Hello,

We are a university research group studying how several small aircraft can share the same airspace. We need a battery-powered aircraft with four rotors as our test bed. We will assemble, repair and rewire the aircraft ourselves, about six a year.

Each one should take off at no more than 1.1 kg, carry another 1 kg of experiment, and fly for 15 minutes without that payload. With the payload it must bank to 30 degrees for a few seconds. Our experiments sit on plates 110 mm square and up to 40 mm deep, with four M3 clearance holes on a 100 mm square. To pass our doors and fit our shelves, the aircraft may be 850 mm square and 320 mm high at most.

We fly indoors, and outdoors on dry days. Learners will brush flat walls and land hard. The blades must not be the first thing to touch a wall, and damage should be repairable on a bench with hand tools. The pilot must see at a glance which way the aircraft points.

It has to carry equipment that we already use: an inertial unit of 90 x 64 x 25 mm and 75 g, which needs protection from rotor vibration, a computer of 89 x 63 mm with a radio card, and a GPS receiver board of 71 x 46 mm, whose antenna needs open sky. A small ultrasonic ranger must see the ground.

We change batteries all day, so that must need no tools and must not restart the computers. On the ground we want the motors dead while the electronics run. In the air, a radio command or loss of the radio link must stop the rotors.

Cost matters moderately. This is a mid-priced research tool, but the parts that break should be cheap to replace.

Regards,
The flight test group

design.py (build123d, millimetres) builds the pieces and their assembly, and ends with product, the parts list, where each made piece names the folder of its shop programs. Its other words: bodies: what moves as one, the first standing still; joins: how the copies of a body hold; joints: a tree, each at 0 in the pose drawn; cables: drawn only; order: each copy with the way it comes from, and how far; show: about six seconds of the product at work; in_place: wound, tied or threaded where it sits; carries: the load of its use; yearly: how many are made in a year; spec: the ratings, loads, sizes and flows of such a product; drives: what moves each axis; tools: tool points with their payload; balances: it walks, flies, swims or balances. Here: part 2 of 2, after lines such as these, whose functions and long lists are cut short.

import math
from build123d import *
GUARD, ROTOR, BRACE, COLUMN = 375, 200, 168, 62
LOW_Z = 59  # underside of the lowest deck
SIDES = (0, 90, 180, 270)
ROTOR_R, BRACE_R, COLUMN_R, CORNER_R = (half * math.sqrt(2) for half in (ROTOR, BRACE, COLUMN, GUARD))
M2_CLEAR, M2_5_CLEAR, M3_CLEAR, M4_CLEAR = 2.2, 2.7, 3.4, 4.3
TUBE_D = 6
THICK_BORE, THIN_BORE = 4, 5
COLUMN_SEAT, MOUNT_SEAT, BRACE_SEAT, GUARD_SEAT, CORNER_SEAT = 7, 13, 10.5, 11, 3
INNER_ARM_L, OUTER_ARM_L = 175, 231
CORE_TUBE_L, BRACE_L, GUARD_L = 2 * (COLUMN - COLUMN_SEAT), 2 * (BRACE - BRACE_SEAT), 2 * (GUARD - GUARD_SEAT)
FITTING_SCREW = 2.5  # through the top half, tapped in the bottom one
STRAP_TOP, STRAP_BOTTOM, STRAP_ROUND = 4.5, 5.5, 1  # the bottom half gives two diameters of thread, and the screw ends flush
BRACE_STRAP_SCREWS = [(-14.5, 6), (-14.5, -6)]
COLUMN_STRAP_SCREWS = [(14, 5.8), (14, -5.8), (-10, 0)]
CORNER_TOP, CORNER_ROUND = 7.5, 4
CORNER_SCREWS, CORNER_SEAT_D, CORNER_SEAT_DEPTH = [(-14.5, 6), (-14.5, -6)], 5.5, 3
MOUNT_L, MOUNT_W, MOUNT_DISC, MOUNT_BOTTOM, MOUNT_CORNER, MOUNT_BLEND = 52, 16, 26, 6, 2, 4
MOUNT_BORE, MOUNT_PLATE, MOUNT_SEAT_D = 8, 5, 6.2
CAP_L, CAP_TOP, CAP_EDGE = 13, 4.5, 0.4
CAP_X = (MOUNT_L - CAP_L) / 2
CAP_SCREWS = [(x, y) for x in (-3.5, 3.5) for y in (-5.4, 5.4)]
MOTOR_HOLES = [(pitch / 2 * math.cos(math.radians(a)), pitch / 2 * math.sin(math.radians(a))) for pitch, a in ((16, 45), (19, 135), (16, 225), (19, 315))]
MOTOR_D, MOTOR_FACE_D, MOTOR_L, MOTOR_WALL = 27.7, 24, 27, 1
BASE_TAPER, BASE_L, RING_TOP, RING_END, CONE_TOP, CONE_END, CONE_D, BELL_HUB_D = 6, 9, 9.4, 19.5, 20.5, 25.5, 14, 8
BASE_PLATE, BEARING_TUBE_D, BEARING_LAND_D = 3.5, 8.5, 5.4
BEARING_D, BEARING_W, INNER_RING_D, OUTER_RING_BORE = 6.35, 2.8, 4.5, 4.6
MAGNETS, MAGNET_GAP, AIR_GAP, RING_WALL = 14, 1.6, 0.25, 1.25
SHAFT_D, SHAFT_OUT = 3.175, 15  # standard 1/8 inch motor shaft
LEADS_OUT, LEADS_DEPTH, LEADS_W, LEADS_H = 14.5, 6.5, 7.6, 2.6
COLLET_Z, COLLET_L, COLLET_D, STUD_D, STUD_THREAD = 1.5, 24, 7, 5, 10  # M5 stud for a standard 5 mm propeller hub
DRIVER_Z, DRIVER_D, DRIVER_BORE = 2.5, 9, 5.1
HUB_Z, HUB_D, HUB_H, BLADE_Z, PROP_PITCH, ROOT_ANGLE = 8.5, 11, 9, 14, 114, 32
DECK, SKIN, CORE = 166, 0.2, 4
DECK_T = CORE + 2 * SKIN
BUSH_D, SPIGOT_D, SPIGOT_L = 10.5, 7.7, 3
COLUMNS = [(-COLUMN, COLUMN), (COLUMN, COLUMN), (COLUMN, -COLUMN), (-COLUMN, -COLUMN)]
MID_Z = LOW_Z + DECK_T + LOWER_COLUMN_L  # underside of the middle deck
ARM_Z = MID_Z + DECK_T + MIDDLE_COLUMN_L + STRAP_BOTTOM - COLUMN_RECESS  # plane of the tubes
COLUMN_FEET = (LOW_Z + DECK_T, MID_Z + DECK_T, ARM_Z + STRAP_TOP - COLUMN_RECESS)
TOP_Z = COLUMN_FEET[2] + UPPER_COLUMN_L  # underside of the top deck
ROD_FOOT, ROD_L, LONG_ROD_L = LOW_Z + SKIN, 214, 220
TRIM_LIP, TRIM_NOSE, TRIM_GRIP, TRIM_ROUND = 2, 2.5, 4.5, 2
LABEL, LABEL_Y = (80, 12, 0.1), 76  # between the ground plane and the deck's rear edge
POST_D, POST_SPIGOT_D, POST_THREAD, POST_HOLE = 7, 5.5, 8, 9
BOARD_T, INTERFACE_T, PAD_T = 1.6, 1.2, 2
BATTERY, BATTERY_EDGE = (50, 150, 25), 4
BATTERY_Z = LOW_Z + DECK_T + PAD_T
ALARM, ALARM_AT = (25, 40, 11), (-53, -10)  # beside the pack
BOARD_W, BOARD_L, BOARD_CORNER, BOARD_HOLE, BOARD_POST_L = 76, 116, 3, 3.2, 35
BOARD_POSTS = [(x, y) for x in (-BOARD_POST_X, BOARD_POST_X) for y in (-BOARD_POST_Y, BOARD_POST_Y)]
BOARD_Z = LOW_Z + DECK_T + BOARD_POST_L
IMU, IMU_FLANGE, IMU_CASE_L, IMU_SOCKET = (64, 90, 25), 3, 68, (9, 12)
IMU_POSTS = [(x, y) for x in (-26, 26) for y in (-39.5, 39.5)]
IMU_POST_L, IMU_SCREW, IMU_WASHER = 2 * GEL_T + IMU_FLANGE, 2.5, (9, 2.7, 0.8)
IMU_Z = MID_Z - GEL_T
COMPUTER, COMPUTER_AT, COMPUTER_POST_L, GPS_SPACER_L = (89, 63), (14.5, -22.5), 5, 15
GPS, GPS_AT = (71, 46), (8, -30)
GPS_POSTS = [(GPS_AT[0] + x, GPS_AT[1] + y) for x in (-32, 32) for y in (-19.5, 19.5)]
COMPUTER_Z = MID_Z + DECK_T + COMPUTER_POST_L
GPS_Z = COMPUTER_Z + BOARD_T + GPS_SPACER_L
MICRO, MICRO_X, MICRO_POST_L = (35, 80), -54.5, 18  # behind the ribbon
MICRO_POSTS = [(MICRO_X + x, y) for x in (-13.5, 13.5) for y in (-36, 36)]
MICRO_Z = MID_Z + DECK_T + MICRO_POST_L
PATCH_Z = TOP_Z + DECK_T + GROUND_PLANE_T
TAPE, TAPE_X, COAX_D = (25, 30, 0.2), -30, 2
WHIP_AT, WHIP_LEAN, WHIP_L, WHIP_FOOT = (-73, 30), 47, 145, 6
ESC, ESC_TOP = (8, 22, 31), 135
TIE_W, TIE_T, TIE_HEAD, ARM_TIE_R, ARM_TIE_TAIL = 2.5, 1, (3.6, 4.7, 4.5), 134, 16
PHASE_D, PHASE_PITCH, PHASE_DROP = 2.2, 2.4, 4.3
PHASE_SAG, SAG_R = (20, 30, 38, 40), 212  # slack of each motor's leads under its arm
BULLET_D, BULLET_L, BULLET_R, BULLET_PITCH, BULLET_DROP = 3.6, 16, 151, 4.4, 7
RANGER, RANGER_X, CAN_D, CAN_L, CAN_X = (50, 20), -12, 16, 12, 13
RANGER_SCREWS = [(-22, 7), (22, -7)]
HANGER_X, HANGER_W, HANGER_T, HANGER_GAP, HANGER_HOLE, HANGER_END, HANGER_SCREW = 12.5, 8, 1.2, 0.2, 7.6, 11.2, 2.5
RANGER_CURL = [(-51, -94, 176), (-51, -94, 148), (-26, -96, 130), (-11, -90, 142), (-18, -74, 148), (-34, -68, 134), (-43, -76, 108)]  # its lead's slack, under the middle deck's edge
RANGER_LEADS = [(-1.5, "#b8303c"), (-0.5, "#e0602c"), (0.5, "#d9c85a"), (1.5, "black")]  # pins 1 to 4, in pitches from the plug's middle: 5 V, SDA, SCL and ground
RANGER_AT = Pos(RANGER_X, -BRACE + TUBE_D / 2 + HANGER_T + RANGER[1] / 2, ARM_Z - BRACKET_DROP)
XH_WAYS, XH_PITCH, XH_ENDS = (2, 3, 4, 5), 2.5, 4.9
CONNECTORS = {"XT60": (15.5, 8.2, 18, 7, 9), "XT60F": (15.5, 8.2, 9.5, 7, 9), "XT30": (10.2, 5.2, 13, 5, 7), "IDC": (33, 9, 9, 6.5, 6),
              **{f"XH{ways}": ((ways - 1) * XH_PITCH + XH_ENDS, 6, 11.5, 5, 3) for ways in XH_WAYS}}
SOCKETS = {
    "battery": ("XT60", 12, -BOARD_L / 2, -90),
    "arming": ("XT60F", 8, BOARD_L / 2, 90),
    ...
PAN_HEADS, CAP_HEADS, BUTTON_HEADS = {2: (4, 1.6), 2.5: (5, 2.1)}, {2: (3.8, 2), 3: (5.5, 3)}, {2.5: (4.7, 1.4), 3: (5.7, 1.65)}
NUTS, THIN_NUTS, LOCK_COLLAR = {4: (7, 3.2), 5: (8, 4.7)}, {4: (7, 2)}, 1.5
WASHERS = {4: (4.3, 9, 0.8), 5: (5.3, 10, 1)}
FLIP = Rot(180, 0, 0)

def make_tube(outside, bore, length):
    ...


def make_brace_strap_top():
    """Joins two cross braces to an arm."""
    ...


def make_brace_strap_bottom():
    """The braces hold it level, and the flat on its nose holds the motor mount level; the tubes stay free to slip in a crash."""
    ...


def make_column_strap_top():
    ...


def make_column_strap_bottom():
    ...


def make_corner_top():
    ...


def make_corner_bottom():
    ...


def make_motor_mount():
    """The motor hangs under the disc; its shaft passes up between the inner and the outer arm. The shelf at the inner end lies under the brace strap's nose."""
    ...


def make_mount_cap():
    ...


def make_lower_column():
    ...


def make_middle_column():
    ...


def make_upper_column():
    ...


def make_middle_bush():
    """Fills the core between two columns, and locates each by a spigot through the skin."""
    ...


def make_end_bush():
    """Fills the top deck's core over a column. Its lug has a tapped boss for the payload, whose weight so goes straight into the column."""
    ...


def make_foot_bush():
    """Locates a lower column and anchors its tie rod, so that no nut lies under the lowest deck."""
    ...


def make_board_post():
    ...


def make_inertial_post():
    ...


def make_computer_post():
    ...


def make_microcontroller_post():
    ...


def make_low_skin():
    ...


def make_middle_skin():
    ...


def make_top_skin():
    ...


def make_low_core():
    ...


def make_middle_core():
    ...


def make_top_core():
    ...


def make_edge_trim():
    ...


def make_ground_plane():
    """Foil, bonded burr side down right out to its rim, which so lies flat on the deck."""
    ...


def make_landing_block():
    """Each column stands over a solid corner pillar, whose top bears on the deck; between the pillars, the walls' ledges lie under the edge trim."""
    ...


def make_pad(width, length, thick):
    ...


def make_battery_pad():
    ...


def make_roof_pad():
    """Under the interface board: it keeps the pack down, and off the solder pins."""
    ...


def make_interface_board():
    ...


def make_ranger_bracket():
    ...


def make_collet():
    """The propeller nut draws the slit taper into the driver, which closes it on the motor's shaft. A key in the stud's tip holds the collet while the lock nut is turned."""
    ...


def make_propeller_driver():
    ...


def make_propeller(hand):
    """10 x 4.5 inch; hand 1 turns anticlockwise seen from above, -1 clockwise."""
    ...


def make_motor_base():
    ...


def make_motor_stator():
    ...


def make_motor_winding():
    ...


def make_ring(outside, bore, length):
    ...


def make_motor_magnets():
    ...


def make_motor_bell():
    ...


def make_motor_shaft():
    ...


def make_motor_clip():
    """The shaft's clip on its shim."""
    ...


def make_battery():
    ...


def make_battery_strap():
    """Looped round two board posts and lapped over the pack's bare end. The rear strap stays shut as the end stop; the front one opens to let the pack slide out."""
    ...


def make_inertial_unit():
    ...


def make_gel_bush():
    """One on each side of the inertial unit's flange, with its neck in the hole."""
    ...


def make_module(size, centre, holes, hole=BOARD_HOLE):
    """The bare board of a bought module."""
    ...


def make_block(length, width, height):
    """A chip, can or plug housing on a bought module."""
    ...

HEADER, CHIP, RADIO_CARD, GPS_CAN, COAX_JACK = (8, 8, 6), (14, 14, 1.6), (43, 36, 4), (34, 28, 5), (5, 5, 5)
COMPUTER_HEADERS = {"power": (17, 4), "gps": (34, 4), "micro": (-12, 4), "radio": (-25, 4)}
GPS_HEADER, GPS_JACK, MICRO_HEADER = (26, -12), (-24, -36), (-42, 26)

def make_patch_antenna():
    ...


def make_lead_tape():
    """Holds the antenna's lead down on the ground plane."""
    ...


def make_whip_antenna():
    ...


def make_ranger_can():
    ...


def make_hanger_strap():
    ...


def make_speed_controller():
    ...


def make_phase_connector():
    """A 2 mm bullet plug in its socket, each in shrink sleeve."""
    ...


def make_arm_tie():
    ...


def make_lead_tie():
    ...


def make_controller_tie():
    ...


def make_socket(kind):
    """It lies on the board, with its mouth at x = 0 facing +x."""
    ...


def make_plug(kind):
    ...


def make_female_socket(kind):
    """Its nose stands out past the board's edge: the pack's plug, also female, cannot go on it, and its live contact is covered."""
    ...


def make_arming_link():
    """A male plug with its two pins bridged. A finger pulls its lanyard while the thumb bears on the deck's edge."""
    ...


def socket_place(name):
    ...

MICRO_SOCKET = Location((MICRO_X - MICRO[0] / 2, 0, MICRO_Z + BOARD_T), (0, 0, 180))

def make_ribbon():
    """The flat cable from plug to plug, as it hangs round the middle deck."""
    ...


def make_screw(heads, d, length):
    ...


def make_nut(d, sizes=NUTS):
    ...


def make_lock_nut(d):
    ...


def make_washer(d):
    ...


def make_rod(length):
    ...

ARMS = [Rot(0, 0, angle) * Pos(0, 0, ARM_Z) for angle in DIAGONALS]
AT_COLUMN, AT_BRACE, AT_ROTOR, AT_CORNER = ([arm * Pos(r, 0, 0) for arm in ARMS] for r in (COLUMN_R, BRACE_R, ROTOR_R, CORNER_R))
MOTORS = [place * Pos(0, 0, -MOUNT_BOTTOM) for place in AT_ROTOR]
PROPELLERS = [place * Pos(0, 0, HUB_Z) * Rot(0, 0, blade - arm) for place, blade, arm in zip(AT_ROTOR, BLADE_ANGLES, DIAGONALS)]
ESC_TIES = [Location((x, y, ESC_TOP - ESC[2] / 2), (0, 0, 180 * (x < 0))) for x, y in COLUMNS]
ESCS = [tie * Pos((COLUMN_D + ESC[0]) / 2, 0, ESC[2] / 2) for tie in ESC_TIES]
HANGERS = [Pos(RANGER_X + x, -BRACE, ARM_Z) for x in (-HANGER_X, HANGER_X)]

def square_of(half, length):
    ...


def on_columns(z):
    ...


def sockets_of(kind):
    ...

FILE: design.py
# ======== Harness ========

def cable(d, finish, *corners):
    """A lead along straight runs between these corners, each rounded as widely as its neighbours allow."""
    points = [Vector(corner) for corner in corners]
    ways = [(b - a).normalized() for a, b in zip(points, points[1:])]
    spans = [(b - a).length for a, b in zip(points, points[1:])]
    bends = [0, *[math.tan(math.radians(a.get_angle(b)) / 2) for a, b in zip(ways, ways[1:])], 0]
    through = [(points[0], ways[0])]
    for k in range(1, len(ways)):
        if bends[k] > 0.001:
            radius = min(spans[k - 1] / (bends[k - 1] + bends[k]), spans[k] / (bends[k] + bends[k + 1]))
            middle = points[k] + (ways[k] - ways[k - 1]).normalized() * radius * (math.hypot(1, bends[k]) - 1)
            through += [(points[k] - ways[k - 1] * radius * bends[k], ways[k - 1]), (middle, (ways[k - 1] + ways[k]).normalized()), (points[k] + ways[k] * radius * bends[k], ways[k])]
    through.append((points[-1], ways[-1]))
    through = [through[0], *[here for here, after in zip(through[1:], through[2:]) if min((here[0] - after[0]).length, (here[0] - points[0]).length) > 2], through[-1]]
    return {"d": d, "finish": finish, "through": [["frame", [round(v, 2) for v in point], [round(v, 3) for v in way]] for point, way in through]}


def spot(place, x, y, z):
    return (place * Pos(x, y, z)).position


def behind(point, out, across=0):
    return point[0] + across, point[1] + out, point[2]


def at_plug(name, out=0, across=0):
    """A point on the line of the lead that leaves a plug."""
    _, height, _, _, length = CONNECTORS[SOCKETS[name][0]]
    return spot(socket_place(name), length + out, across, height / 2)


def sag(n, k):
    """The lowest corner of phase lead k (-1, 0 or 1) of rotor n."""
    return spot(ARMS[n - 1], SAG_R, PHASE_PITCH * k, -PHASE_SAG[n - 1])


def bullet_place(n, k):
    start, middle = (spot(ARMS[n - 1], BULLET_R, side, -BULLET_DROP) for side in (BULLET_PITCH * k, 0))
    return Location(Plane(start, z_dir=sag(n, 0) - middle))


def motor_lead(n, k, finish):
    """From the motor, in a slack loop, to its bullet connector."""
    exits = [spot(ARMS[n - 1], ROTOR_R - LEADS_OUT - out, k * PHASE_PITCH, -MOUNT_BOTTOM - LEADS_DEPTH) for out in (0, 8)]
    return cable(PHASE_D, finish, *exits, sag(n, k), spot(bullet_place(n, k), 0, 0, BULLET_L))


def lead_tie_place(n):
    """At the bottom of that loop."""
    _, point, way = min(motor_lead(n, 0, "")["through"], key=lambda stop: stop[1][2])
    return Location(Plane(point, x_dir=Vector(way).cross(Vector(way).cross(Vector(0, 0, 1))), z_dir=way))


def drive_leads(n):
    """Phase, power and signal leads of rotor n."""
    arm, esc, (x, y) = ARMS[n - 1], ESCS[n - 1], COLUMNS[n - 1]
    sx, sy = x / COLUMN, y / COLUMN
    clear = DECK / 2 + TRIM_NOSE + 6
    leads = []
    for k, colour in zip((-1, 0, 1), ("black", "#c4323a", "#e6dfc0")):
        side = k * PHASE_PITCH
        shift = sx * side
        down = [(sx * clear, sy * 76 + shift, MID_Z + 16), (sx * clear, sy * 68 + shift, ESC_TOP + 10), spot(esc, 0, side, 10)]
        bullet = bullet_place(n, k)
        leads.append(motor_lead(n, k, colour + " rubber"))
        leads.append(cable(PHASE_D, colour + " rubber", *[spot(bullet, 0, 0, z) for z in (0, -4)], *[spot(arm, ARM_TIE_R + r, side, -PHASE_DROP) for r in (6, 2, -3, -13)], *down, spot(esc, 0, side, 0)))
    for k, colour in ((1, "#d8302c"), (-1, "black")):
        floor, name = LOW_Z + DECK_T + 7 + 1.6 * k, f"power {n}"
        start = [spot(esc, 0, 1.6 * k, -ESC[2] - down) for down in (0, 32 - 1.6 * k)]
        rise = at_plug(name, 20, 2.5 * k)
        leads.append(cable(2.6, colour + " rubber", *start, (rise.X, rise.Y, floor), (rise.X, rise.Y, rise.Z), at_plug(name, 0, 2.5 * k)))
    inboard, name = -sx * sy, f"signal {n}"
    leads.append(cable(1.8, "#22304a rubber", *[spot(esc, 0, inboard * (ESC[1] / 2 + out), 8 - ESC[2]) for out in (0, 14)], at_plug(name, 34), at_plug(name)))
    return leads


def harness():
    top, gps_top, micro_top = (z + BOARD_T + HEADER[2] / 2 for z in (COMPUTER_Z, GPS_Z, MICRO_Z))
    rear = {name: (x, y + HEADER[1] / 2, top) for name, (x, y) in COMPUTER_HEADERS.items()}
    gps_rear, micro_side = (GPS_HEADER[0], GPS_HEADER[1] + HEADER[1] / 2, gps_top), (MICRO_HEADER[0] + HEADER[0] / 2, MICRO_HEADER[1], micro_top)
    imu = (0, IMU_CASE_L / 2 + IMU_SOCKET[1], IMU_Z - IMU[2] / 2)
    jack = (GPS_JACK[0] - COAX_JACK[0] / 2, GPS_JACK[1], GPS_Z + BOARD_T + COAX_JACK[2] / 2)
    pack_x, pack_z, coax_z = 1 - BATTERY[0] / 2, BATTERY_Z + BATTERY[2] - 2, PATCH_Z + COAX_D / 2
    whip = (WHIP_AT[0], WHIP_AT[1] - POST_D / 2, LOW_Z + DECK_T + WHIP_FOOT)
    alarm_y, alarm_z = ALARM_AT[1] - ALARM[1] / 2, LOW_Z + DECK_T + ALARM[2] / 2
    return [
        *[lead for n in (1, 2, 3, 4) for lead in drive_leads(n)],
        # Standard XT60: minus lies at the keyed side, which is the board's pin 1
        cable(3.6, "black rubber", (pack_x, -65, pack_z), (-52, -65, pack_z), (-52, -93, 70), at_plug("battery", 24, 3.6), at_plug("battery", 0, 3.6)),
        cable(3.6, "#d8302c rubber", (pack_x, -70, pack_z), (-47, -70, pack_z), (-47, -95, 78), at_plug("battery", 17, -3.6), at_plug("battery", 0, -3.6)),
        # The pack's balance lead, to the cell alarm
        cable(2.4, "#e6dfc0 rubber", (pack_x, -60.5, pack_z), (-46, -60.5, pack_z), (-46, alarm_y - 8, pack_z), (-46, alarm_y - 8, alarm_z), (-46, alarm_y, alarm_z)),
        *[cable(1.6, colour + " rubber", spot(RANGER_AT, -RANGER[0] / 2, 2 * k, BOARD_T / -2), spot(RANGER_AT, -RANGER[0] / 2 - 18, 2 * k, -3),
                *[(x + 2 * k, y + 1.5 * k, z + k) for x, y, z in RANGER_CURL], at_plug("ranger", 18, XH_PITCH * k), at_plug("ranger", 0, XH_PITCH * k)) for k, colour in RANGER_LEADS],
        cable(3, "black rubber", imu, behind(imu, 22), behind(imu, 22, 46), (46, 30, imu[2]), at_plug("inertial", 23) + (0, 0, 22), at_plug("inertial", 23), at_plug("inertial")),
        *[cable(1.6, colour + " rubber", at_plug("computer", 0, -x), at_plug("computer", 31, -x), (SOCKETS["computer"][1] + x, 92, top), (SOCKETS["computer"][1] + x, 68 + x, top), behind(rear["power"], 36 + x, x), behind(rear["power"], 0, x))
          for x, colour in ((-XH_PITCH / 2, "black"), (XH_PITCH / 2, "#d8302c"))],
        *[cable(1.4, colour + " rubber", behind(gps_rear, 0, x), behind(gps_rear, 30, x), behind(rear["gps"], 14, x), behind(rear["gps"], 0, x)) for x, colour in ((-2, "black"), (0, "#d9c85a"), (2, "#d8302c"))],
        cable(2, "#e6dfc0 rubber", micro_side, (rear["micro"][0], micro_side[1], top + 2), rear["micro"]),
        cable(COAX_D, "black rubber", (-14, 0, coax_z), (-44, 0, coax_z), (-52, 0, coax_z), (-94, -22, PATCH_Z + 4), (-92, -40, 250), (-68, -74, 238), (-42, -72, 212), (-44, -66, jack[2]), (-35, -52, jack[2] + 6), (-44, jack[1], jack[2] + 2), jack),
        cable(1.8, "black rubber", whip, behind(whip, -9), (-90, 20, 80), (-92, 32, 130), (-92, 38, top), (-70, 48, top), behind(rear["radio"], 40), rear["radio"]),
    ]


if __name__ == "__main__":
    corner_top, corner_bottom = make_corner_top(), make_corner_bottom()
    mount, mount_cap, trim = make_motor_mount(), make_mount_cap(), make_edge_trim()
    low_skin, middle_skin, top_skin = make_low_skin(), make_middle_skin(), make_top_skin()
    chip, header = make_block(*CHIP), make_block(*HEADER)
    fittings = ((AT_COLUMN, COLUMN_STRAP_SCREWS, STRAP_TOP), (AT_BRACE, BRACE_STRAP_SCREWS, STRAP_TOP), (AT_CORNER, CORNER_SCREWS, CORNER_TOP - CORNER_SEAT_DEPTH))
    caps = [place * Pos(side * CAP_X, 0) for place in AT_ROTOR for side in (-1, 1)]
    bearings = [place * Pos(0, 0, -depth) for place in MOTORS for depth in (BEARING_W, RING_END)]

    def copies(piece, places):
        return [place * piece for place in places]

    def above(places, z):
        return [place * Pos(0, 0, z) for place in places]

    def spots(points, z):
        return [Pos(x, y, z) for x, y in points]

    def hanging(points, z):
        return [place * FLIP for place in spots(points, z)]

    assembly = Compound(children=[
        make_landing_block(),  # Landing block-1
        *copies(low_skin, [Pos(0, 0, LOW_Z), Pos(0, 0, LOW_Z + SKIN + CORE)]),  # Low deck skin
        *copies(middle_skin, [Pos(0, 0, MID_Z), Pos(0, 0, MID_Z + SKIN + CORE)]),  # Middle deck skin
        *copies(top_skin, [Pos(0, 0, TOP_Z), Pos(0, 0, TOP_Z + SKIN + CORE)]),  # Top deck skin
        Pos(0, 0, LOW_Z + SKIN) * make_low_core(),  # Low deck core-1
        Pos(0, 0, MID_Z + SKIN) * make_middle_core(),  # Middle deck core-1
        Pos(0, 0, TOP_Z + SKIN) * make_top_core(),  # Top deck core-1
        *copies(make_foot_bush(), on_columns(LOW_Z + SKIN)),  # Foot bush
        *copies(make_middle_bush(), on_columns(MID_Z + SKIN)),  # Middle bush
        *copies(make_end_bush(), [place * FLIP for place in above(AT_COLUMN, TOP_Z + SKIN + CORE - ARM_Z)]),  # End bush
        *copies(trim, [Rot(0, 0, side) * Pos(0, DECK / 2, z + DECK_T / 2) for z in (LOW_Z, MID_Z) for side in SIDES]),  # Edge trim
        *copies(make_lower_column(), on_columns(COLUMN_FEET[0])),  # Lower column
        *copies(make_middle_column(), on_columns(COLUMN_FEET[1])),  # Middle column
        *copies(make_upper_column(), on_columns(COLUMN_FEET[2])),  # Upper column
        *copies(make_rod(ROD_L), [on_columns(ROD_FOOT + ROD_L)[k] for k in (0, 1, 3)]),  # Tie rod
        on_columns(ROD_FOOT + LONG_ROD_L)[2] * make_rod(LONG_ROD_L),  # Long tie rod-1
        *copies(make_washer(4), on_columns(PATCH_Z)),  # Rod washer
        *copies(make_nut(4), on_columns(PATCH_Z + WASHERS[4][2])),  # Rod nut
        *copies(make_nut(4, THIN_NUTS), on_columns(PATCH_Z + WASHERS[4][2] + NUTS[4][1])),  # Rod jam nut
        Pos(0, 0, TOP_Z + DECK_T) * make_ground_plane(),  # Ground plane-1
        Pos(0, LABEL_Y, TOP_Z + DECK_T) * make_pad(*LABEL),  # Warning label-1

        *copies(make_tube(TUBE_D, THICK_BORE, INNER_ARM_L), [place * Pos(COLUMN_SEAT, 0) for place in AT_COLUMN]),  # Inner arm
        *copies(make_tube(TUBE_D, THIN_BORE, OUTER_ARM_L), [place * Pos(MOUNT_SEAT, 0) for place in AT_ROTOR]),  # Outer arm
        *copies(make_tube(TUBE_D, THIN_BORE, CORE_TUBE_L), square_of(COLUMN, CORE_TUBE_L)),  # Core tube
        *copies(make_tube(TUBE_D, THIN_BORE, BRACE_L), square_of(BRACE, BRACE_L)),  # Cross brace
        *copies(make_tube(TUBE_D, THIN_BORE, GUARD_L), square_of(GUARD, GUARD_L)),  # Guard bar
        *copies(make_column_strap_top(), AT_COLUMN),  # Column strap top
        *copies(make_column_strap_bottom(), [place * FLIP for place in AT_COLUMN]),  # Column strap bottom
        *copies(make_brace_strap_top(), AT_BRACE),  # Brace strap top
        *copies(make_brace_strap_bottom(), [place * FLIP for place in AT_BRACE]),  # Brace strap bottom
        AT_CORNER[0] * corner_top,  # Red corner top-1
        AT_CORNER[0] * FLIP * corner_bottom,  # Red corner bottom-1
        *copies(corner_top, AT_CORNER[1:]),  # Corner top
        *copies(corner_bottom, [place * FLIP for place in AT_CORNER[1:]]),  # Corner bottom
        *copies(make_screw(BUTTON_HEADS, FITTING_SCREW, 10), [place * Pos(x, y, z) for places, screws, z in fittings for place in places for x, y in screws]),  # Fitting screw
        *copies(mount, AT_ROTOR),  # Motor mount
        *copies(mount_cap, caps),  # Mount cap
        *copies(make_screw(CAP_HEADS, 2, 10), [place * Pos(x, y, CAP_TOP) for place in caps for x, y in CAP_SCREWS]),  # Cap screw
        *copies(make_screw(BUTTON_HEADS, 3, 8), [place * Pos(x, y, MOUNT_PLATE) for place in MOTORS for x, y in MOTOR_HOLES]),  # Motor screw

        *copies(make_motor_base(), MOTORS),  # Motor base
        *copies(make_motor_stator(), MOTORS),  # Motor stator
        *copies(make_motor_winding(), MOTORS),  # Motor winding
        *copies(make_ring(BEARING_D, OUTER_RING_BORE, BEARING_W), bearings),  # Bearing outer ring
        *copies(make_ring(INNER_RING_D, SHAFT_D, BEARING_W), bearings),  # Bearing inner ring
        *copies(make_motor_bell(), MOTORS),  # Motor bell
        *copies(make_ring(MOTOR_D, MOTOR_D - 2 * RING_WALL, RING_END - RING_TOP), above(MOTORS, -RING_END)),  # Motor flux ring
        *copies(make_motor_magnets(), MOTORS),  # Motor magnets
        *copies(make_motor_shaft(), MOTORS),  # Motor shaft
        *copies(make_motor_clip(), MOTORS),  # Motor clip
        *copies(make_collet(), above(AT_ROTOR, COLLET_Z)),  # Collet
        *copies(make_propeller_driver(), above(AT_ROTOR, DRIVER_Z)),  # Propeller driver
        *copies(make_propeller(1), PROPELLERS[0::2]),  # Tractor propeller
        *copies(make_propeller(-1), PROPELLERS[1::2]),  # Pusher propeller
        *copies(make_washer(5), above(PROPELLERS, HUB_H)),  # Propeller washer
        *copies(make_lock_nut(5), above(PROPELLERS, HUB_H + WASHERS[5][2])),  # Propeller nut
        *copies(make_speed_controller(), ESCS),  # Speed controller
        *copies(make_phase_connector(), [bullet_place(n, k) for n in (1, 2, 3, 4) for k in (-1, 0, 1)]),  # Phase connector
        *copies(make_controller_tie(), ESC_TIES),  # Controller tie
        *copies(make_arm_tie(), [arm * Pos(ARM_TIE_R, 0) * Rot(0, 90, 0) for arm in ARMS]),  # Arm tie
        *copies(make_lead_tie(), [lead_tie_place(n) for n in (1, 2, 3, 4)]),  # Lead tie

        Pos(0, 0, LOW_Z + DECK_T) * make_battery_pad(),  # Battery pad-1
        Pos(0, 0, BATTERY_Z) * make_battery(),  # Battery-1
        Pos(*ALARM_AT, LOW_Z + DECK_T) * make_block(*ALARM),  # Cell alarm-1
        *copies(make_battery_strap(), [Pos(0, 0, BATTERY_Z + BATTERY[2] / 2) * Rot(0, 0, end) for end in (180, 0)]),  # Battery strap
        Pos(0, 0, BATTERY_Z + BATTERY[2]) * make_roof_pad(),  # Roof pad-1
        *copies(make_board_post(), spots(BOARD_POSTS, LOW_Z + SKIN)),  # Board post
        Pos(0, 0, BOARD_Z) * make_interface_board(),  # Interface board-1
        *copies(make_screw(CAP_HEADS, 3, 8), spots(BOARD_POSTS, BOARD_Z + INTERFACE_T) + spots(MICRO_POSTS, MICRO_Z + BOARD_T)),  # Board screw
        socket_place("battery") * make_socket("XT60"),  # XT60 socket-1
        socket_place("arming") * make_female_socket("XT60F"),  # XT60F socket-1
        *copies(make_socket("XT30"), map(socket_place, sockets_of("XT30"))),  # XT30 socket
        socket_place("computer") * make_socket("XH2"),  # XH2 socket-1
        *copies(make_socket("XH3"), map(socket_place, sockets_of("XH3"))),  # XH3 socket
        socket_place("ranger") * make_socket("XH4"),  # XH4 socket-1
        socket_place("inertial") * make_socket("XH5"),  # XH5 socket-1
        socket_place("ribbon") * make_socket("IDC"),  # Ribbon socket-1
        socket_place("battery") * make_plug("XT60"),  # Battery plug-1
        socket_place("arming") * make_arming_link(),  # Arming link-1
        *copies(make_plug("XT30"), map(socket_place, sockets_of("XT30")[:4])),  # XT30 plug
        socket_place("computer") * make_plug("XH2"),  # XH2 plug-1
        *copies(make_plug("XH3"), map(socket_place, sockets_of("XH3"))),  # XH3 plug
        socket_place("ranger") * make_plug("XH4"),  # XH4 plug-1
        socket_place("inertial") * make_plug("XH5"),  # XH5 plug-1
        *copies(make_plug("IDC"), [socket_place("ribbon"), MICRO_SOCKET]),  # Ribbon plug
        make_ribbon(),  # Ribbon cable-1
        Pos(*WHIP_AT, LOW_Z + DECK_T) * make_whip_antenna(),  # Whip antenna-1

        *copies(make_inertial_post(), hanging(IMU_POSTS, MID_Z + SKIN + CORE)),  # Inertial post
        *copies(make_gel_bush(), spots(IMU_POSTS, IMU_Z) + hanging(IMU_POSTS, IMU_Z - IMU_FLANGE)),  # Gel bush
        Pos(0, 0, IMU_Z) * make_inertial_unit(),  # Inertial unit-1
        *copies(make_ring(*IMU_WASHER), hanging(IMU_POSTS, MID_Z - IMU_POST_L)),  # Inertial washer
        *copies(make_screw(PAN_HEADS, IMU_SCREW, 8), hanging(IMU_POSTS, MID_Z - IMU_POST_L - IMU_WASHER[2])),  # Inertial screw
        *copies(make_microcontroller_post(), spots(MICRO_POSTS, MID_Z + DECK_T)),  # Microcontroller post
        Pos(0, 0, MICRO_Z) * make_module(MICRO, (MICRO_X, 0), MICRO_POSTS),  # Microcontroller board-1
        Pos(MICRO_X + 4, -12, MICRO_Z + BOARD_T) * chip,  # Microcontroller chip-1
        Pos(*MICRO_HEADER, MICRO_Z + BOARD_T) * header,  # Microcontroller header-1
        MICRO_SOCKET * make_socket("IDC"),  # Microcontroller socket-1
        *copies(make_computer_post(), spots(GPS_POSTS, MID_Z + DECK_T)),  # Computer post
        Pos(0, 0, COMPUTER_Z) * make_module(COMPUTER, COMPUTER_AT, GPS_POSTS),  # Computer board-1
        *copies(chip, spots([(-18, -30), (49, -34), (2, -9)], COMPUTER_Z + BOARD_T)),  # Computer chip
        *copies(header, spots(COMPUTER_HEADERS.values(), COMPUTER_Z + BOARD_T)),  # Computer header
        Pos(14, -38, COMPUTER_Z + BOARD_T) * make_block(*RADIO_CARD),  # Computer radio card-1
        *copies(make_ring(6, BOARD_HOLE, GPS_SPACER_L), spots(GPS_POSTS, COMPUTER_Z + BOARD_T)),  # GPS spacer
        Pos(0, 0, GPS_Z) * make_module(GPS, GPS_AT, GPS_POSTS),  # GPS board-1
        Pos(0, -36, GPS_Z + BOARD_T) * make_block(*GPS_CAN),  # GPS can-1
        Pos(*GPS_HEADER, GPS_Z + BOARD_T) * header,  # GPS header-1
        Pos(*GPS_JACK, GPS_Z + BOARD_T) * make_block(*COAX_JACK),  # GPS jack-1
        *copies(make_screw(CAP_HEADS, 3, 25), spots(GPS_POSTS, GPS_Z + BOARD_T)),  # GPS screw
        Pos(0, 0, PATCH_Z) * make_patch_antenna(),  # GPS antenna-1
        Pos(TAPE_X, 0, PATCH_Z) * make_lead_tape(),  # Lead tape-1

        *copies(make_hanger_strap(), HANGERS),  # Hanger strap
        *copies(make_screw(PAN_HEADS, HANGER_SCREW, 8), [place * Pos(0, TUBE_D / 2 - HANGER_T - HANGER_GAP, -HANGER_HOLE) * Rot(90, 0, 0) for place in HANGERS]),  # Hanger screw
        RANGER_AT * make_ranger_bracket(),  # Ranger bracket-1
        RANGER_AT * Pos(0, 0, -BOARD_T) * make_module(RANGER, (0, 0), RANGER_SCREWS, M2_CLEAR),  # Ranger board-1
        *copies(make_ranger_can(), [RANGER_AT * Pos(x, 0, -BOARD_T) for x in (-CAN_X, CAN_X)]),  # Ranger transducer
        *copies(make_screw(PAN_HEADS, 2, 6), [RANGER_AT * Pos(x, y, -BOARD_T) * FLIP for x, y in RANGER_SCREWS]),  # Ranger screw
    ])


# ======== Product ========

def made(folder, material, finish, **more):
    return {"folder": folder, "material": material, "finish": finish, **more}


def bought(name, material, finish, grams, **more):
    return {"bought": name, "material": material, "finish": finish, "grams": grams, **more}


def thread(d, pitch, start, end, male=False):
    return {"male": male, "d": d, "pitch": pitch, "from": list(start), "to": list(end)}


def carbon_tube(outside, bore, length):
    grams = round(math.pi / 4 * (outside ** 2 - bore ** 2) * length * 1.55 / 1000, 1)
    return bought(f"carbon fibre tube {outside} x {bore}, cut to {length:g}", "carbon fibre composite", "#16181c plastic", grams)


def nylon(name, grams):
    return bought(name, "PA6", WHITE, grams)


def named(piece, *numbers):
    return [f"{piece}-{n}" for n in numbers]


def run(piece, first, last):
    return named(piece, *range(first, last + 1))


def put(copies, way=(0, 0, 1), travel=30):
    return {"put": [copies] if isinstance(copies, str) else copies, "from": [round(v, 4) for v in way], "travel": travel}


def toward(angle):
    return math.cos(math.radians(angle)), math.sin(math.radians(angle)), 0


WHITE, GREY, RED, SKIN_GREEN, BOARD_GREEN = "#f0efe6 plastic", "#9a9c9a plastic", "#c4323a plastic", "#8d9a78 plastic", "#1f4a34 plastic"
BELOW = (0, 0, -1)
ROTORS = (1, 2, 3, 4)
MOTOR = "brushless outrunner motor 2210, 27 turns, 1100 KV, 12 A continuous, 18 A for 60 s, N42SH magnets, shaft 3.175"
COMPUTER_UNIT = "single-board computer 400 MHz 64 MB with 802.11b radio card, 5 V 2.5 W"
MICRO_UNIT = "8-bit microcontroller board with 6 PWM outputs, 5 V 0.3 W"
GPS_UNIT = "carrier-phase GPS receiver board 71 x 46, 10 Hz, 5 V 0.8 W"
RANGER_UNIT = "ultrasonic ranger module, I2C, 5 V 0.1 W"
RIBBON_UNIT = "ribbon cable 20-way with two IDC plugs, 160 long"
PROPELLER_OF = {1: "Tractor propeller-1", 2: "Pusher propeller-1", 3: "Tractor propeller-2", 4: "Pusher propeller-2"}
CORNER_TOPS, CORNER_BOTTOMS = (named(f"Red corner {half}", 1) + run(f"Corner {half}", 1, 3) for half in ("top", "bottom"))
TIE_RODS = ["Tie rod-1", "Tie rod-2", "Long tie rod-1", "Tie rod-3"]
SIDES_OF = {1: (1, 2), 2: (4, 1), 3: (3, 4), 4: (2, 3)}  # the sides of each square that meet at arm n
SOCKET_COPY = {name: "Ribbon socket-1" if kind == "IDC" else f"{kind} socket-{sockets_of(kind).index(name) + 1}" for name, (kind, *_) in SOCKETS.items()}

PLUG_COPY = {name: {"battery": "Battery plug-1", "arming": "Arming link-1"}.get(name, copy.replace("socket", "plug")) for name, copy in SOCKET_COPY.items() if name != "changeover"}


def motor_fixed(n):
    return [f"Motor {part}-{n}" for part in ("base", "stator", "winding")] + named("Bearing outer ring", 2 * n - 1, 2 * n)


def motor_turning(n):
    return [f"Motor {part}-{n}" for part in ("bell", "flux ring", "magnets", "shaft", "clip")] + named("Bearing inner ring", 2 * n - 1, 2 * n)


def airframe_joins(n):
    inner, outer = f"Inner arm-{n}", f"Outer arm-{n}"
    grips = [([f"Column strap bottom-{n}", f"Column strap top-{n}"], [inner, *named("Core tube", *SIDES_OF[n])]),
             ([f"Brace strap bottom-{n}", f"Brace strap top-{n}"], [inner, *named("Cross brace", *SIDES_OF[n])]),
             ([f"Motor mount-{n}", f"Mount cap-{2 * n - 1}"], [inner]),
             ([f"Motor mount-{n}", f"Mount cap-{2 * n}"], [outer]),
             ([CORNER_BOTTOMS[n - 1], CORNER_TOPS[n - 1]], [outer, *named("Guard bar", *SIDES_OF[n])])]
    # The collet is closed along its axis by the propeller nut, not by a screw across its slit
    return [[half, tube, "clamp"] for halves, tubes in grips for half in halves for tube in tubes] + [[f"Collet-{n}", f"Motor shaft-{n}", "clamp"], [f"Arm tie-{n}", inner, "tie"]]


def deck_joins(deck, bushes, posts, trims):
    skins, core = run(f"{deck} deck skin", 1, 2), f"{deck} deck core-1"
    return [*[[part, skin, "glue"] for skin in skins for part in (core, *bushes, *trims)], *[[part, core, "glue"] for part in (*bushes, *posts)], *[[post, skins[1], "glue"] for post in posts]]


def deck_steps(deck, bushes, posts, trims):
    return [put(f"{deck} deck skin-1"), put(f"{deck} deck core-1"), put(bushes), put(f"{deck} deck skin-2", travel=45), *([put(posts)] if posts else []),
            *[put(trim, toward(side + 90), 15) for trim, side in zip(trims, SIDES)]]


# Each deck: what lies between its skins, what is bonded through it, and its trim
LOW_DECK = ("Low", run("Foot bush", 1, 4) + run("Board post", 1, 4), ["Whip antenna-1"], run("Edge trim", 1, 4))
MIDDLE_DECK = ("Middle", run("Middle bush", 1, 4) + run("Inertial post", 1, 4), run("Computer post", 1, 4) + run("Microcontroller post", 1, 4), run("Edge trim", 5, 8))
TOP_DECK = ("Top", run("End bush", 1, 4), [], [])

product = {
    "name": "II quadrotor research aircraft",
    "yearly": 6,
    "balances": True,
    "pieces": {
        "Landing block": made("landing_block", "foam", "#4f524f plastic"),
        **{f"{deck} deck skin": made(f"{deck.lower()}_skin", "phenolic laminate", SKIN_GREEN) for deck in ("Low", "Middle", "Top")},
        **{f"{deck} deck core": made(f"{deck.lower()}_core", "foam", "#e8e6d4 plastic") for deck in ("Low", "Middle", "Top")},
        "End bush": made("end_bush", "PA6", WHITE),
        "Middle bush": made("middle_bush", "PA6", WHITE),
        "Foot bush": made("foot_bush", "PA6", WHITE),
        "Edge trim": made("edge_trim", "foam", "#2a282c plastic"),
        **{f"{level} column": made(f"{level.lower()}_column", "PA6", WHITE) for level in ("Lower", "Middle", "Upper")},
        **{f"{board} post": made(f"{board.lower()}_post", "PA6", WHITE) for board in ("Computer", "Microcontroller")},
        **{f"{unit} post": made(f"{unit.lower()}_post", "PA6", "black plastic") for unit in ("Board", "Inertial")},
        "Ground plane": made("ground_plane", "aluminium 5052-H32", "aluminium"),
        **{f"{fitting} strap {half}": made(f"{fitting.lower()}_strap_{half}", "PA6", GREY) for fitting in ("Column", "Brace") for half in ("top", "bottom")},
        "Corner top": made("corner_top", "PA6", GREY),
        "Corner bottom": made("corner_bottom", "PA6", GREY),
        "Red corner top": made("corner_top", "PA6", RED),
        "Red corner bottom": made("corner_bottom", "PA6", RED),
        "Motor mount": made("motor_mount", "acetal (POM)", GREY),
        "Mount cap": made("mount_cap", "acetal (POM)", GREY),
        "Collet": made("collet", "aluminium 7075-T6", "aluminium", threads=[thread(STUD_D, 0.8, (0, 0, COLLET_L - STUD_THREAD), (0, 0, COLLET_L), male=True)]),
        "Propeller driver": made("propeller_driver", "aluminium 6061-T6", "aluminium"),
        "Ranger bracket": made("ranger_bracket", "PA6", WHITE),
        "Battery pad": made("battery_pad", "foam", "black plastic"),
        "Roof pad": made("roof_pad", "foam", "black plastic"),
        "Interface board": made("interface_board", "FR4", BOARD_GREEN),

        "Inner arm": carbon_tube(TUBE_D, THICK_BORE, INNER_ARM_L),
        "Outer arm": carbon_tube(TUBE_D, THIN_BORE, OUTER_ARM_L),
        "Core tube": carbon_tube(TUBE_D, THIN_BORE, CORE_TUBE_L),
        "Cross brace": carbon_tube(TUBE_D, THIN_BORE, BRACE_L),
        "Guard bar": carbon_tube(TUBE_D, THIN_BORE, GUARD_L),
        "Tie rod": nylon(f"ROD M4x{ROD_L}", 2.5),
        "Long tie rod": nylon(f"ROD M4x{LONG_ROD_L}", 2.6),
        "Rod washer": {"bought": "NYLON M4"},
        "Rod nut": nylon("ISO4032 M4", 0.12),
        "Rod jam nut": nylon("ISO4035 M4", 0.07),
        "Fitting screw": bought("ISO7380 M2.5x10", "aluminium 7075-T6", "aluminium", 0.17),
        "Board screw": nylon("ISO4762 M3x8", 0.13),  # socket heads, since only an angled key fits between the decks
        "Hanger screw": nylon("ISO7045 M2.5x8", 0.08),
        "Inertial screw": nylon("ISO7045 M2.5x8", 0.08),
        "Inertial washer": nylon("plastic washer M2.5, 2.7 x 9 x 0.8, nylon", 0.05),
        "Gel bush": bought("silicone gel vibration bush 10 x 5.5, bore 5, 0.5 N/mm", "silicone", "#3a3c40 rubber", 0.35),
        "GPS screw": nylon("ISO4762 M3x25", 0.26),
        "Ranger screw": nylon("ISO7045 M2x6", 0.04),
        "GPS spacer": nylon("round spacer M3 x 15, bore 3.2, outside 6, nylon", 0.35),
        "Cap screw": bought("ISO4762 M2x10", "aluminium 7075-T6", "aluminium", 0.15),
        "Motor screw": bought("ISO7380 M3x8", "aluminium 7075-T6", "aluminium", 0.25),
        "Propeller washer": bought("ISO7089 M5", "aluminium", "aluminium", 0.15),
        "Propeller nut": bought("ISO7040 M5", "aluminium", "aluminium", 0.45),
        "Hanger strap": bought("nylon tube strap (P-clip) 6 mm, 8 wide, M2.5", "PA6", WHITE, 0.4, flexible=True),
        "Arm tie": bought("cable tie 2.5 x 100, nylon, 80 N", "pa66", "black plastic", 0.2, flexible=True),
        "Controller tie": bought("cable tie 2.5 x 100, nylon, 80 N", "pa66", "black plastic", 0.3, flexible=True),
        "Lead tie": bought("cable tie 2.5 x 100, nylon, 80 N", "pa66", RED, 0.1, flexible=True),
        "Battery strap": bought("double-sided hook-and-loop tape 16 wide, two lengths of 110", "fabric", "black fabric", 2, flexible=True),
        "Lead tape": bought("adhesive tape 25 wide, 30 long", "PVC", "#2b3f7a plastic", 0.2, flexible=True),
        "Warning label": bought("self-adhesive label 80 x 12, printed: hands off until the rotors stand still", "PVC", "#f2c81e plastic", 0.1),

        "Motor base": bought(MOTOR, "aluminium", "#c8962e paint", 6.5, threads=[thread(3, 0.5, (x, y, 0), (x, y, -BASE_PLATE)) for x, y in MOTOR_HOLES]),
        "Motor stator": bought(MOTOR, "electrical steel", "steel", 11.9),
        "Motor winding": bought(MOTOR, "copper", "copper", 9.6),
        "Bearing outer ring": bought(MOTOR, "bearing steel", "steel", 0.25),
        "Bearing inner ring": bought(MOTOR, "bearing steel", "steel", 0.15),
        "Motor bell": bought(MOTOR, "aluminium", "#c8962e paint", 4),
        "Motor flux ring": bought(MOTOR, "steel", "#7d8288 paint", 8.2),
        "Motor magnets": bought(MOTOR, "neodymium", "nickel", 5.8),
        "Motor shaft": bought(MOTOR, "hardened steel", "steel", 2.6),
        "Motor clip": bought(MOTOR, "spring steel", "blackened steel", 0.1),
        "Tractor propeller": bought("propeller 10 x 4.5 inch, tractor, bore 5", "PA6-GF30", "black plastic", 8),
        "Pusher propeller": bought("propeller 10 x 4.5 inch, pusher, bore 5", "PA6-GF30", "black plastic", 8),
        "Speed controller": bought("sensorless brushless speed controller 25 A, 11.1 V, with low-voltage cut-off, sleeved", "FR4", "#3c4c46 plastic", 17),
        "Phase connector": bought("2 mm bullet connector pair, 25 A, sleeved", "brass", "black plastic", 0.5),
        "Battery": bought("lithium polymer battery pack 3S 11.1 V 4200 mAh 20C, with balance lead", "lithium polymer", "#1c2430 plastic", 275),
        "Cell alarm": bought("lithium polymer cell alarm with buzzers, for the balance plug, set to 3.5 V a cell", "FR4", "black plastic", 9),
        "Inertial unit": bought("inertial measurement unit, 3 gyros, 3 accelerometers, 3 magnetometers, RS-232, 5 to 12 V 0.7 W", "ABS", "black plastic", 75),
        "Microcontroller board": bought(MICRO_UNIT, "FR4", BOARD_GREEN, 10),
        "Microcontroller chip": bought(MICRO_UNIT, "epoxy", "black plastic", 1),
        "Microcontroller header": bought(MICRO_UNIT, "PA6", "black plastic", 1),
        "Microcontroller socket": bought(MICRO_UNIT, "PBT-GF30", "black plastic", 3),
        "Computer board": bought(COMPUTER_UNIT, "FR4", BOARD_GREEN, 31),
        "Computer chip": bought(COMPUTER_UNIT, "epoxy", "black plastic", 1),
        "Computer header": bought(COMPUTER_UNIT, "PA6", "black plastic", 1),
        "Computer radio card": bought(COMPUTER_UNIT, "ABS", "#e6e0c8 plastic", 12),
        "GPS board": bought(GPS_UNIT, "FR4", "#39505c plastic", 15),
        "GPS can": bought(GPS_UNIT, "tinned steel", "tin", 5),
        "GPS header": bought(GPS_UNIT, "PA6", "black plastic", 1),
        "GPS jack": bought(GPS_UNIT, "brass", "brass", 1),
        "GPS antenna": bought("active GPS patch antenna 25 x 25", "ceramic", "#d8cc96 plastic", 12),
        "Whip antenna": bought("2.4 GHz whip antenna, panel foot", "TPE", "#b9bcc0 plastic", 4),
        "Ranger board": bought(RANGER_UNIT, "FR4", "#6f7a5c plastic", 6),
        "Ranger transducer": bought(RANGER_UNIT, "aluminium", "aluminium", 2.5),
        "Ribbon cable": bought(RIBBON_UNIT, "PVC", "#a9aca8 plastic", 5, flexible=True),
        "Ribbon plug": bought(RIBBON_UNIT, "PBT-GF30", "#6a6c6c plastic", 2),
        "Ribbon socket": bought("IDC box header 2 x 10, angled", "PBT-GF30", "black plastic", 3),
        "XT60 socket": bought("XT60PW-M board socket, male, 60 A, 120 A peak", "PA6", "black plastic", 4),
        "XT60F socket": bought("XT60PW-F board socket, female, 60 A, 120 A peak", "PA6", "black plastic", 3.5),
        "Battery plug": bought("XT60 battery plug, female, 60 A, 120 A peak", "PA6", RED, 3.5),
        "Arming link": bought("XT60 shorting plug, male, with lanyard, 60 A, 120 A peak", "PA6", RED, 5),
        "XT30 socket": bought("XT30PW board socket, 15 A, 30 A peak", "PA6", "black plastic", 1.2),
        "XT30 plug": bought("XT30 plug, 15 A, 30 A peak", "PA6", RED, 0.9),
        **{f"XH{ways} socket": nylon(f"XH board socket, {ways}-way, 2.5 mm pitch, angled, 3 A", 0.1 * ways) for ways in XH_WAYS},
        **{f"XH{ways} plug": nylon(f"XH plug, {ways}-way, 2.5 mm pitch, 3 A", 0.1 * ways) for ways in XH_WAYS},
    },
    "bodies": {
        "frame": ["Landing block-1"],
        **{f"rotor {n}": [*motor_turning(n), f"Collet-{n}", f"Propeller driver-{n}", PROPELLER_OF[n], f"Propeller washer-{n}", f"Propeller nut-{n}"] for n in ROTORS},
    },
    "joins": [
        *[join for n in ROTORS for join in airframe_joins(n)],
        *deck_joins(*LOW_DECK), *deck_joins(*MIDDLE_DECK), *deck_joins(*TOP_DECK),
        # Rods and lower columns are bonded to their bushes, so that neither turns when the nylon relaxes; the tower opens from the top, where jam nuts lock it
        *[[part, f"Foot bush-{n}", "glue"] for n, rod in enumerate(TIE_RODS, 1) for part in (rod, f"Lower column-{n}")],
        ["Battery pad-1", "Low deck skin-2", "glue"],
        ["Roof pad-1", "Interface board-1", "glue"],
        ["Ground plane-1", "Top deck skin-2", "glue"],
        *[[f"Battery strap-{end}", bound, "tie"] for end in (1, 2) for bound in ("Battery-1", *named("Board post", end, end + 2))],
        # These are adhesive tape, which peels off to change the worn block or the antenna
        *[["Landing block-1", seat, "glue"] for seat in ("Low deck skin-1", *run("Edge trim", 1, 4))],
        ["GPS antenna-1", "Ground plane-1", "glue"],
        ["Lead tape-1", "Ground plane-1", "glue"],
        ["Warning label-1", "Top deck skin-2", "glue"],
        ["Cell alarm-1", "Low deck skin-2", "glue"],
        *[[strap, "Cross brace-3", "clamp"] for strap in run("Hanger strap", 1, 2)],
        *[[f"Controller tie-{n}", other, "tie"] for n in ROTORS for other in (f"Speed controller-{n}", f"Lower column-{n}")],
        *[[socket, "Interface board-1", "solder"] for socket in SOCKET_COPY.values()],
        # Plugs are held by their contacts' springs and pull out by hand
        *[[plug, SOCKET_COPY[name], "press"] for name, plug in PLUG_COPY.items()],
        ["Ribbon plug-2", "Microcontroller socket-1", "press"],
        # The bought modules come with these parts on them; the radio card sits in a slot
        *[[part, "Computer board-1", "solder"] for part in (*run("Computer chip", 1, 3), *run("Computer header", 1, 4), "Computer radio card-1")],
        *[[f"GPS {part}-1", "GPS board-1", "solder"] for part in ("can", "header", "jack")],
        *[[f"Microcontroller {part}-1", "Microcontroller board-1", "solder"] for part in ("chip", "header", "socket")],
    ],
    "joints": [{"name": f"rotor {n}", "type": "hinge", "on": "frame", "moves": f"rotor {n}", "at": list(MOTORS[n - 1].position), "axis": [0, 0, 1 if n % 2 else -1]} for n in ROTORS],
    # Direct drive at 0.0087 N m per ampere, less 0.4 A without load: 0.1 N m at the motor's 12 A, which hovers the limit of 2.5 kg.
    "drives": [{"joint": f"rotor {n}", "by": [f"Motor stator-{n}", f"Motor magnets-{n}"], "rated": 0.1, "peak": 0.13, "speed": 7200 * 6, "brake": False} for n in ROTORS],
    # The payload is screwed to the end bushes' four bosses under the top deck, in a bay of 110 x 110 x 48 between the columns; the antenna's sky stays clear
    "tools": [{"on": "End bush-1", "at": [0, 0, TOP_Z - SPIGOT_L], "payload_kg": 1}],
    # Battery rail: the 3S pack, 11.1 V (12.6 V full), 16 A in hover and at most 60 A, to which the microcontroller limits the throttles, by two 4 mm2 leads and an XT60 to the interface board's 60 A time-lag main fuse.
    #   The pack has no protection of its own: all that it feeds, save the cell alarm, lies behind that fuse or the logic rail's, the microcontroller reads its voltage, the cell alarm on its balance lead sounds at 3.5 V a cell, and the controllers cut off at 3.2 V or less.
    # Motor rail: from the battery rail through the arming link at the rear: pulling it cuts all four drives and leaves the logic running.
    #   Motors 1 to 4: each its 15 A time-lag fuse and 25 A controller, fed by an XT30 and two 1.5 mm2 leads, with three 1 mm2 phase leads on bullet connectors; no encoders or brakes.
    #   Each controller's pulse comes from the microcontroller by the ribbon and an XH3 lead; a pull-down stops its motor if the pulses cease.
    #   Running rotors are stopped from afar: the ground station's kill command, or loss of its signal, ends the pulses. No controller starts before it has seen idle pulses.
    # Logic rail: 9 to 12.3 V, 2 A fuse, by a diode from the battery's socket or from the changeover socket, which keeps it alive while the pack is changed.
    # 8 V rail: a 0.5 A regulator on the logic rail. Inertial unit: 0.09 A and RS-232 on one XH5 lead, whose fifth pin takes its screen.
    # 5 V rail: a 3 A step-down converter on the logic rail, 0.9 A drawn.
    #   Microcontroller: by the ribbon. Ranger: 5 V and I2C on an XH4 lead. Computer: an XH2 lead, and a serial lead to the microcontroller.
    #   GPS receiver: 5 V and serial on one lead from the computer. Patch and whip antennas: coaxial leads to the receiver and the radio.
    # The bullet connectors hang in their leads, which the arm ties relieve.
    "cables": harness(),
    "order": [
        put("Landing block-1"),
        {"group": "low deck", "steps": [*deck_steps(*LOW_DECK), put("Battery pad-1"), put("Cell alarm-1"), put(TIE_RODS)]},
        put("@low deck"),
        {"group": "interface board", "steps": [put("Interface board-1"), put(list(SOCKET_COPY.values())), put("Roof pad-1", BELOW)]},
        put("@interface board", travel=190), put(run("Board screw", 1, 4)),
        put(run("Lower column", 1, 4), travel=220),
        {"group": "middle deck", "steps": [
            *deck_steps(*MIDDLE_DECK), put(run("Gel bush", 1, 4), BELOW), put("Inertial unit-1", BELOW), put(run("Gel bush", 5, 8), BELOW),
            put(run("Inertial washer", 1, 4), BELOW), put(run("Inertial screw", 1, 4), BELOW),
            put(["Computer board-1", *run("Computer chip", 1, 3), *run("Computer header", 1, 4), "Computer radio card-1"]), put(run("GPS spacer", 1, 4)),
            put([f"GPS {part}-1" for part in ("board", "can", "header", "jack")]), put(run("GPS screw", 1, 4)),
            put([f"Microcontroller {part}-1" for part in ("board", "chip", "header", "socket")]), put(run("Board screw", 5, 8))]},
        put("@middle deck", travel=160),
        put(run("Middle column", 1, 4), travel=130),
        # All bottom halves lie in the nests of a flat jig, so that each tube rests at both ends and the frame is closed from above
        {"group": "airframe", "steps": [
            put(run("Column strap bottom", 1, 4) + run("Motor mount", 1, 4) + CORNER_BOTTOMS), put(run("Brace strap bottom", 1, 4)),
            put(run("Inner arm", 1, 4)), put(run("Outer arm", 1, 4)), put(run("Core tube", 1, 4)), put(run("Cross brace", 1, 4)), put(run("Guard bar", 1, 4)),
            put(run("Column strap top", 1, 4)), put(run("Fitting screw", 1, 12)), put(run("Brace strap top", 1, 4)), put(run("Fitting screw", 13, 20)),
            put(run("Mount cap", 1, 8)), put(run("Cap screw", 1, 32)), put(CORNER_TOPS), put(run("Fitting screw", 21, 28)),
            *[put(motor_fixed(n) + motor_turning(n), BELOW) for n in ROTORS], put(run("Motor screw", 1, 16)),
            {"put": run("Hanger strap", 1, 2), "in_place": "opened"}, put("Ranger bracket-1", BELOW), put(run("Hanger screw", 1, 2), (0, -1, 0)),
            put(["Ranger board-1", *run("Ranger transducer", 1, 2)], BELOW), put(run("Ranger screw", 1, 2), BELOW)]},
        put("@airframe", travel=120),
        put(run("Upper column", 1, 4), travel=80),
        {"group": "top deck", "steps": deck_steps(*TOP_DECK)},
        put("@top deck"), put("Ground plane-1"), put(run("Rod washer", 1, 4)), put(run("Rod nut", 1, 4)), put(run("Rod jam nut", 1, 4)), put("GPS antenna-1"), put("Lead tape-1"), put("Warning label-1"),
        *[put(plug, toward(SOCKETS[name][3]), 12) for name, plug in PLUG_COPY.items() if name not in ("ribbon", "battery", "arming")],
        put(["Ribbon cable-1", *run("Ribbon plug", 1, 2)], (-1, 0, 0), 60),
        put(named("Speed controller", 1, 4), (-1, 0, 0)), put(named("Speed controller", 2, 3), (1, 0, 0)),
        put(run("Phase connector", 1, 12), BELOW, 12),
        {"put": run("Controller tie", 1, 4) + run("Arm tie", 1, 4) + run("Lead tie", 1, 4), "in_place": "tied"},
        put(run("Collet", 1, 4)), put(run("Propeller driver", 1, 4)), put(list(PROPELLER_OF.values())), put(run("Propeller washer", 1, 4)), put(run("Propeller nut", 1, 4)),
        # The pack goes in last, as before every flight
        {"put": ["Battery strap-2"], "in_place": "tied"}, put("Battery-1", (0, -1, 0), 170), {"put": ["Battery strap-1"], "in_place": "tied"},
        put("Battery plug-1", (0, -1, 0)), put("Arming link-1", (0, 1, 0)),
    ],
    "show": [{"move": {f"rotor {n}": 360 * turns[n - 1] for n in ROTORS}, "seconds": 1, "steady": True}
             for turns in ((1, 1, 1, 1), (4, 4, 4, 4), (6, 7, 8, 7), (9, 9, 11, 11), (13, 11, 15, 13), (16, 14, 18, 16))],
    "carries": [{"on": run("End bush", 1, 4), "newtons": 10}],
    # the pieces here leave out about 70 g of loose leads
    "spec": {"grams": 1100, "volts": 11.1, "watts": 178, "run_hours": 0.25,
             "loads": [{"on": f"Motor mount-{n}", "newtons": 8, "way": [0, 0, 1]} for n in ROTORS]},
}
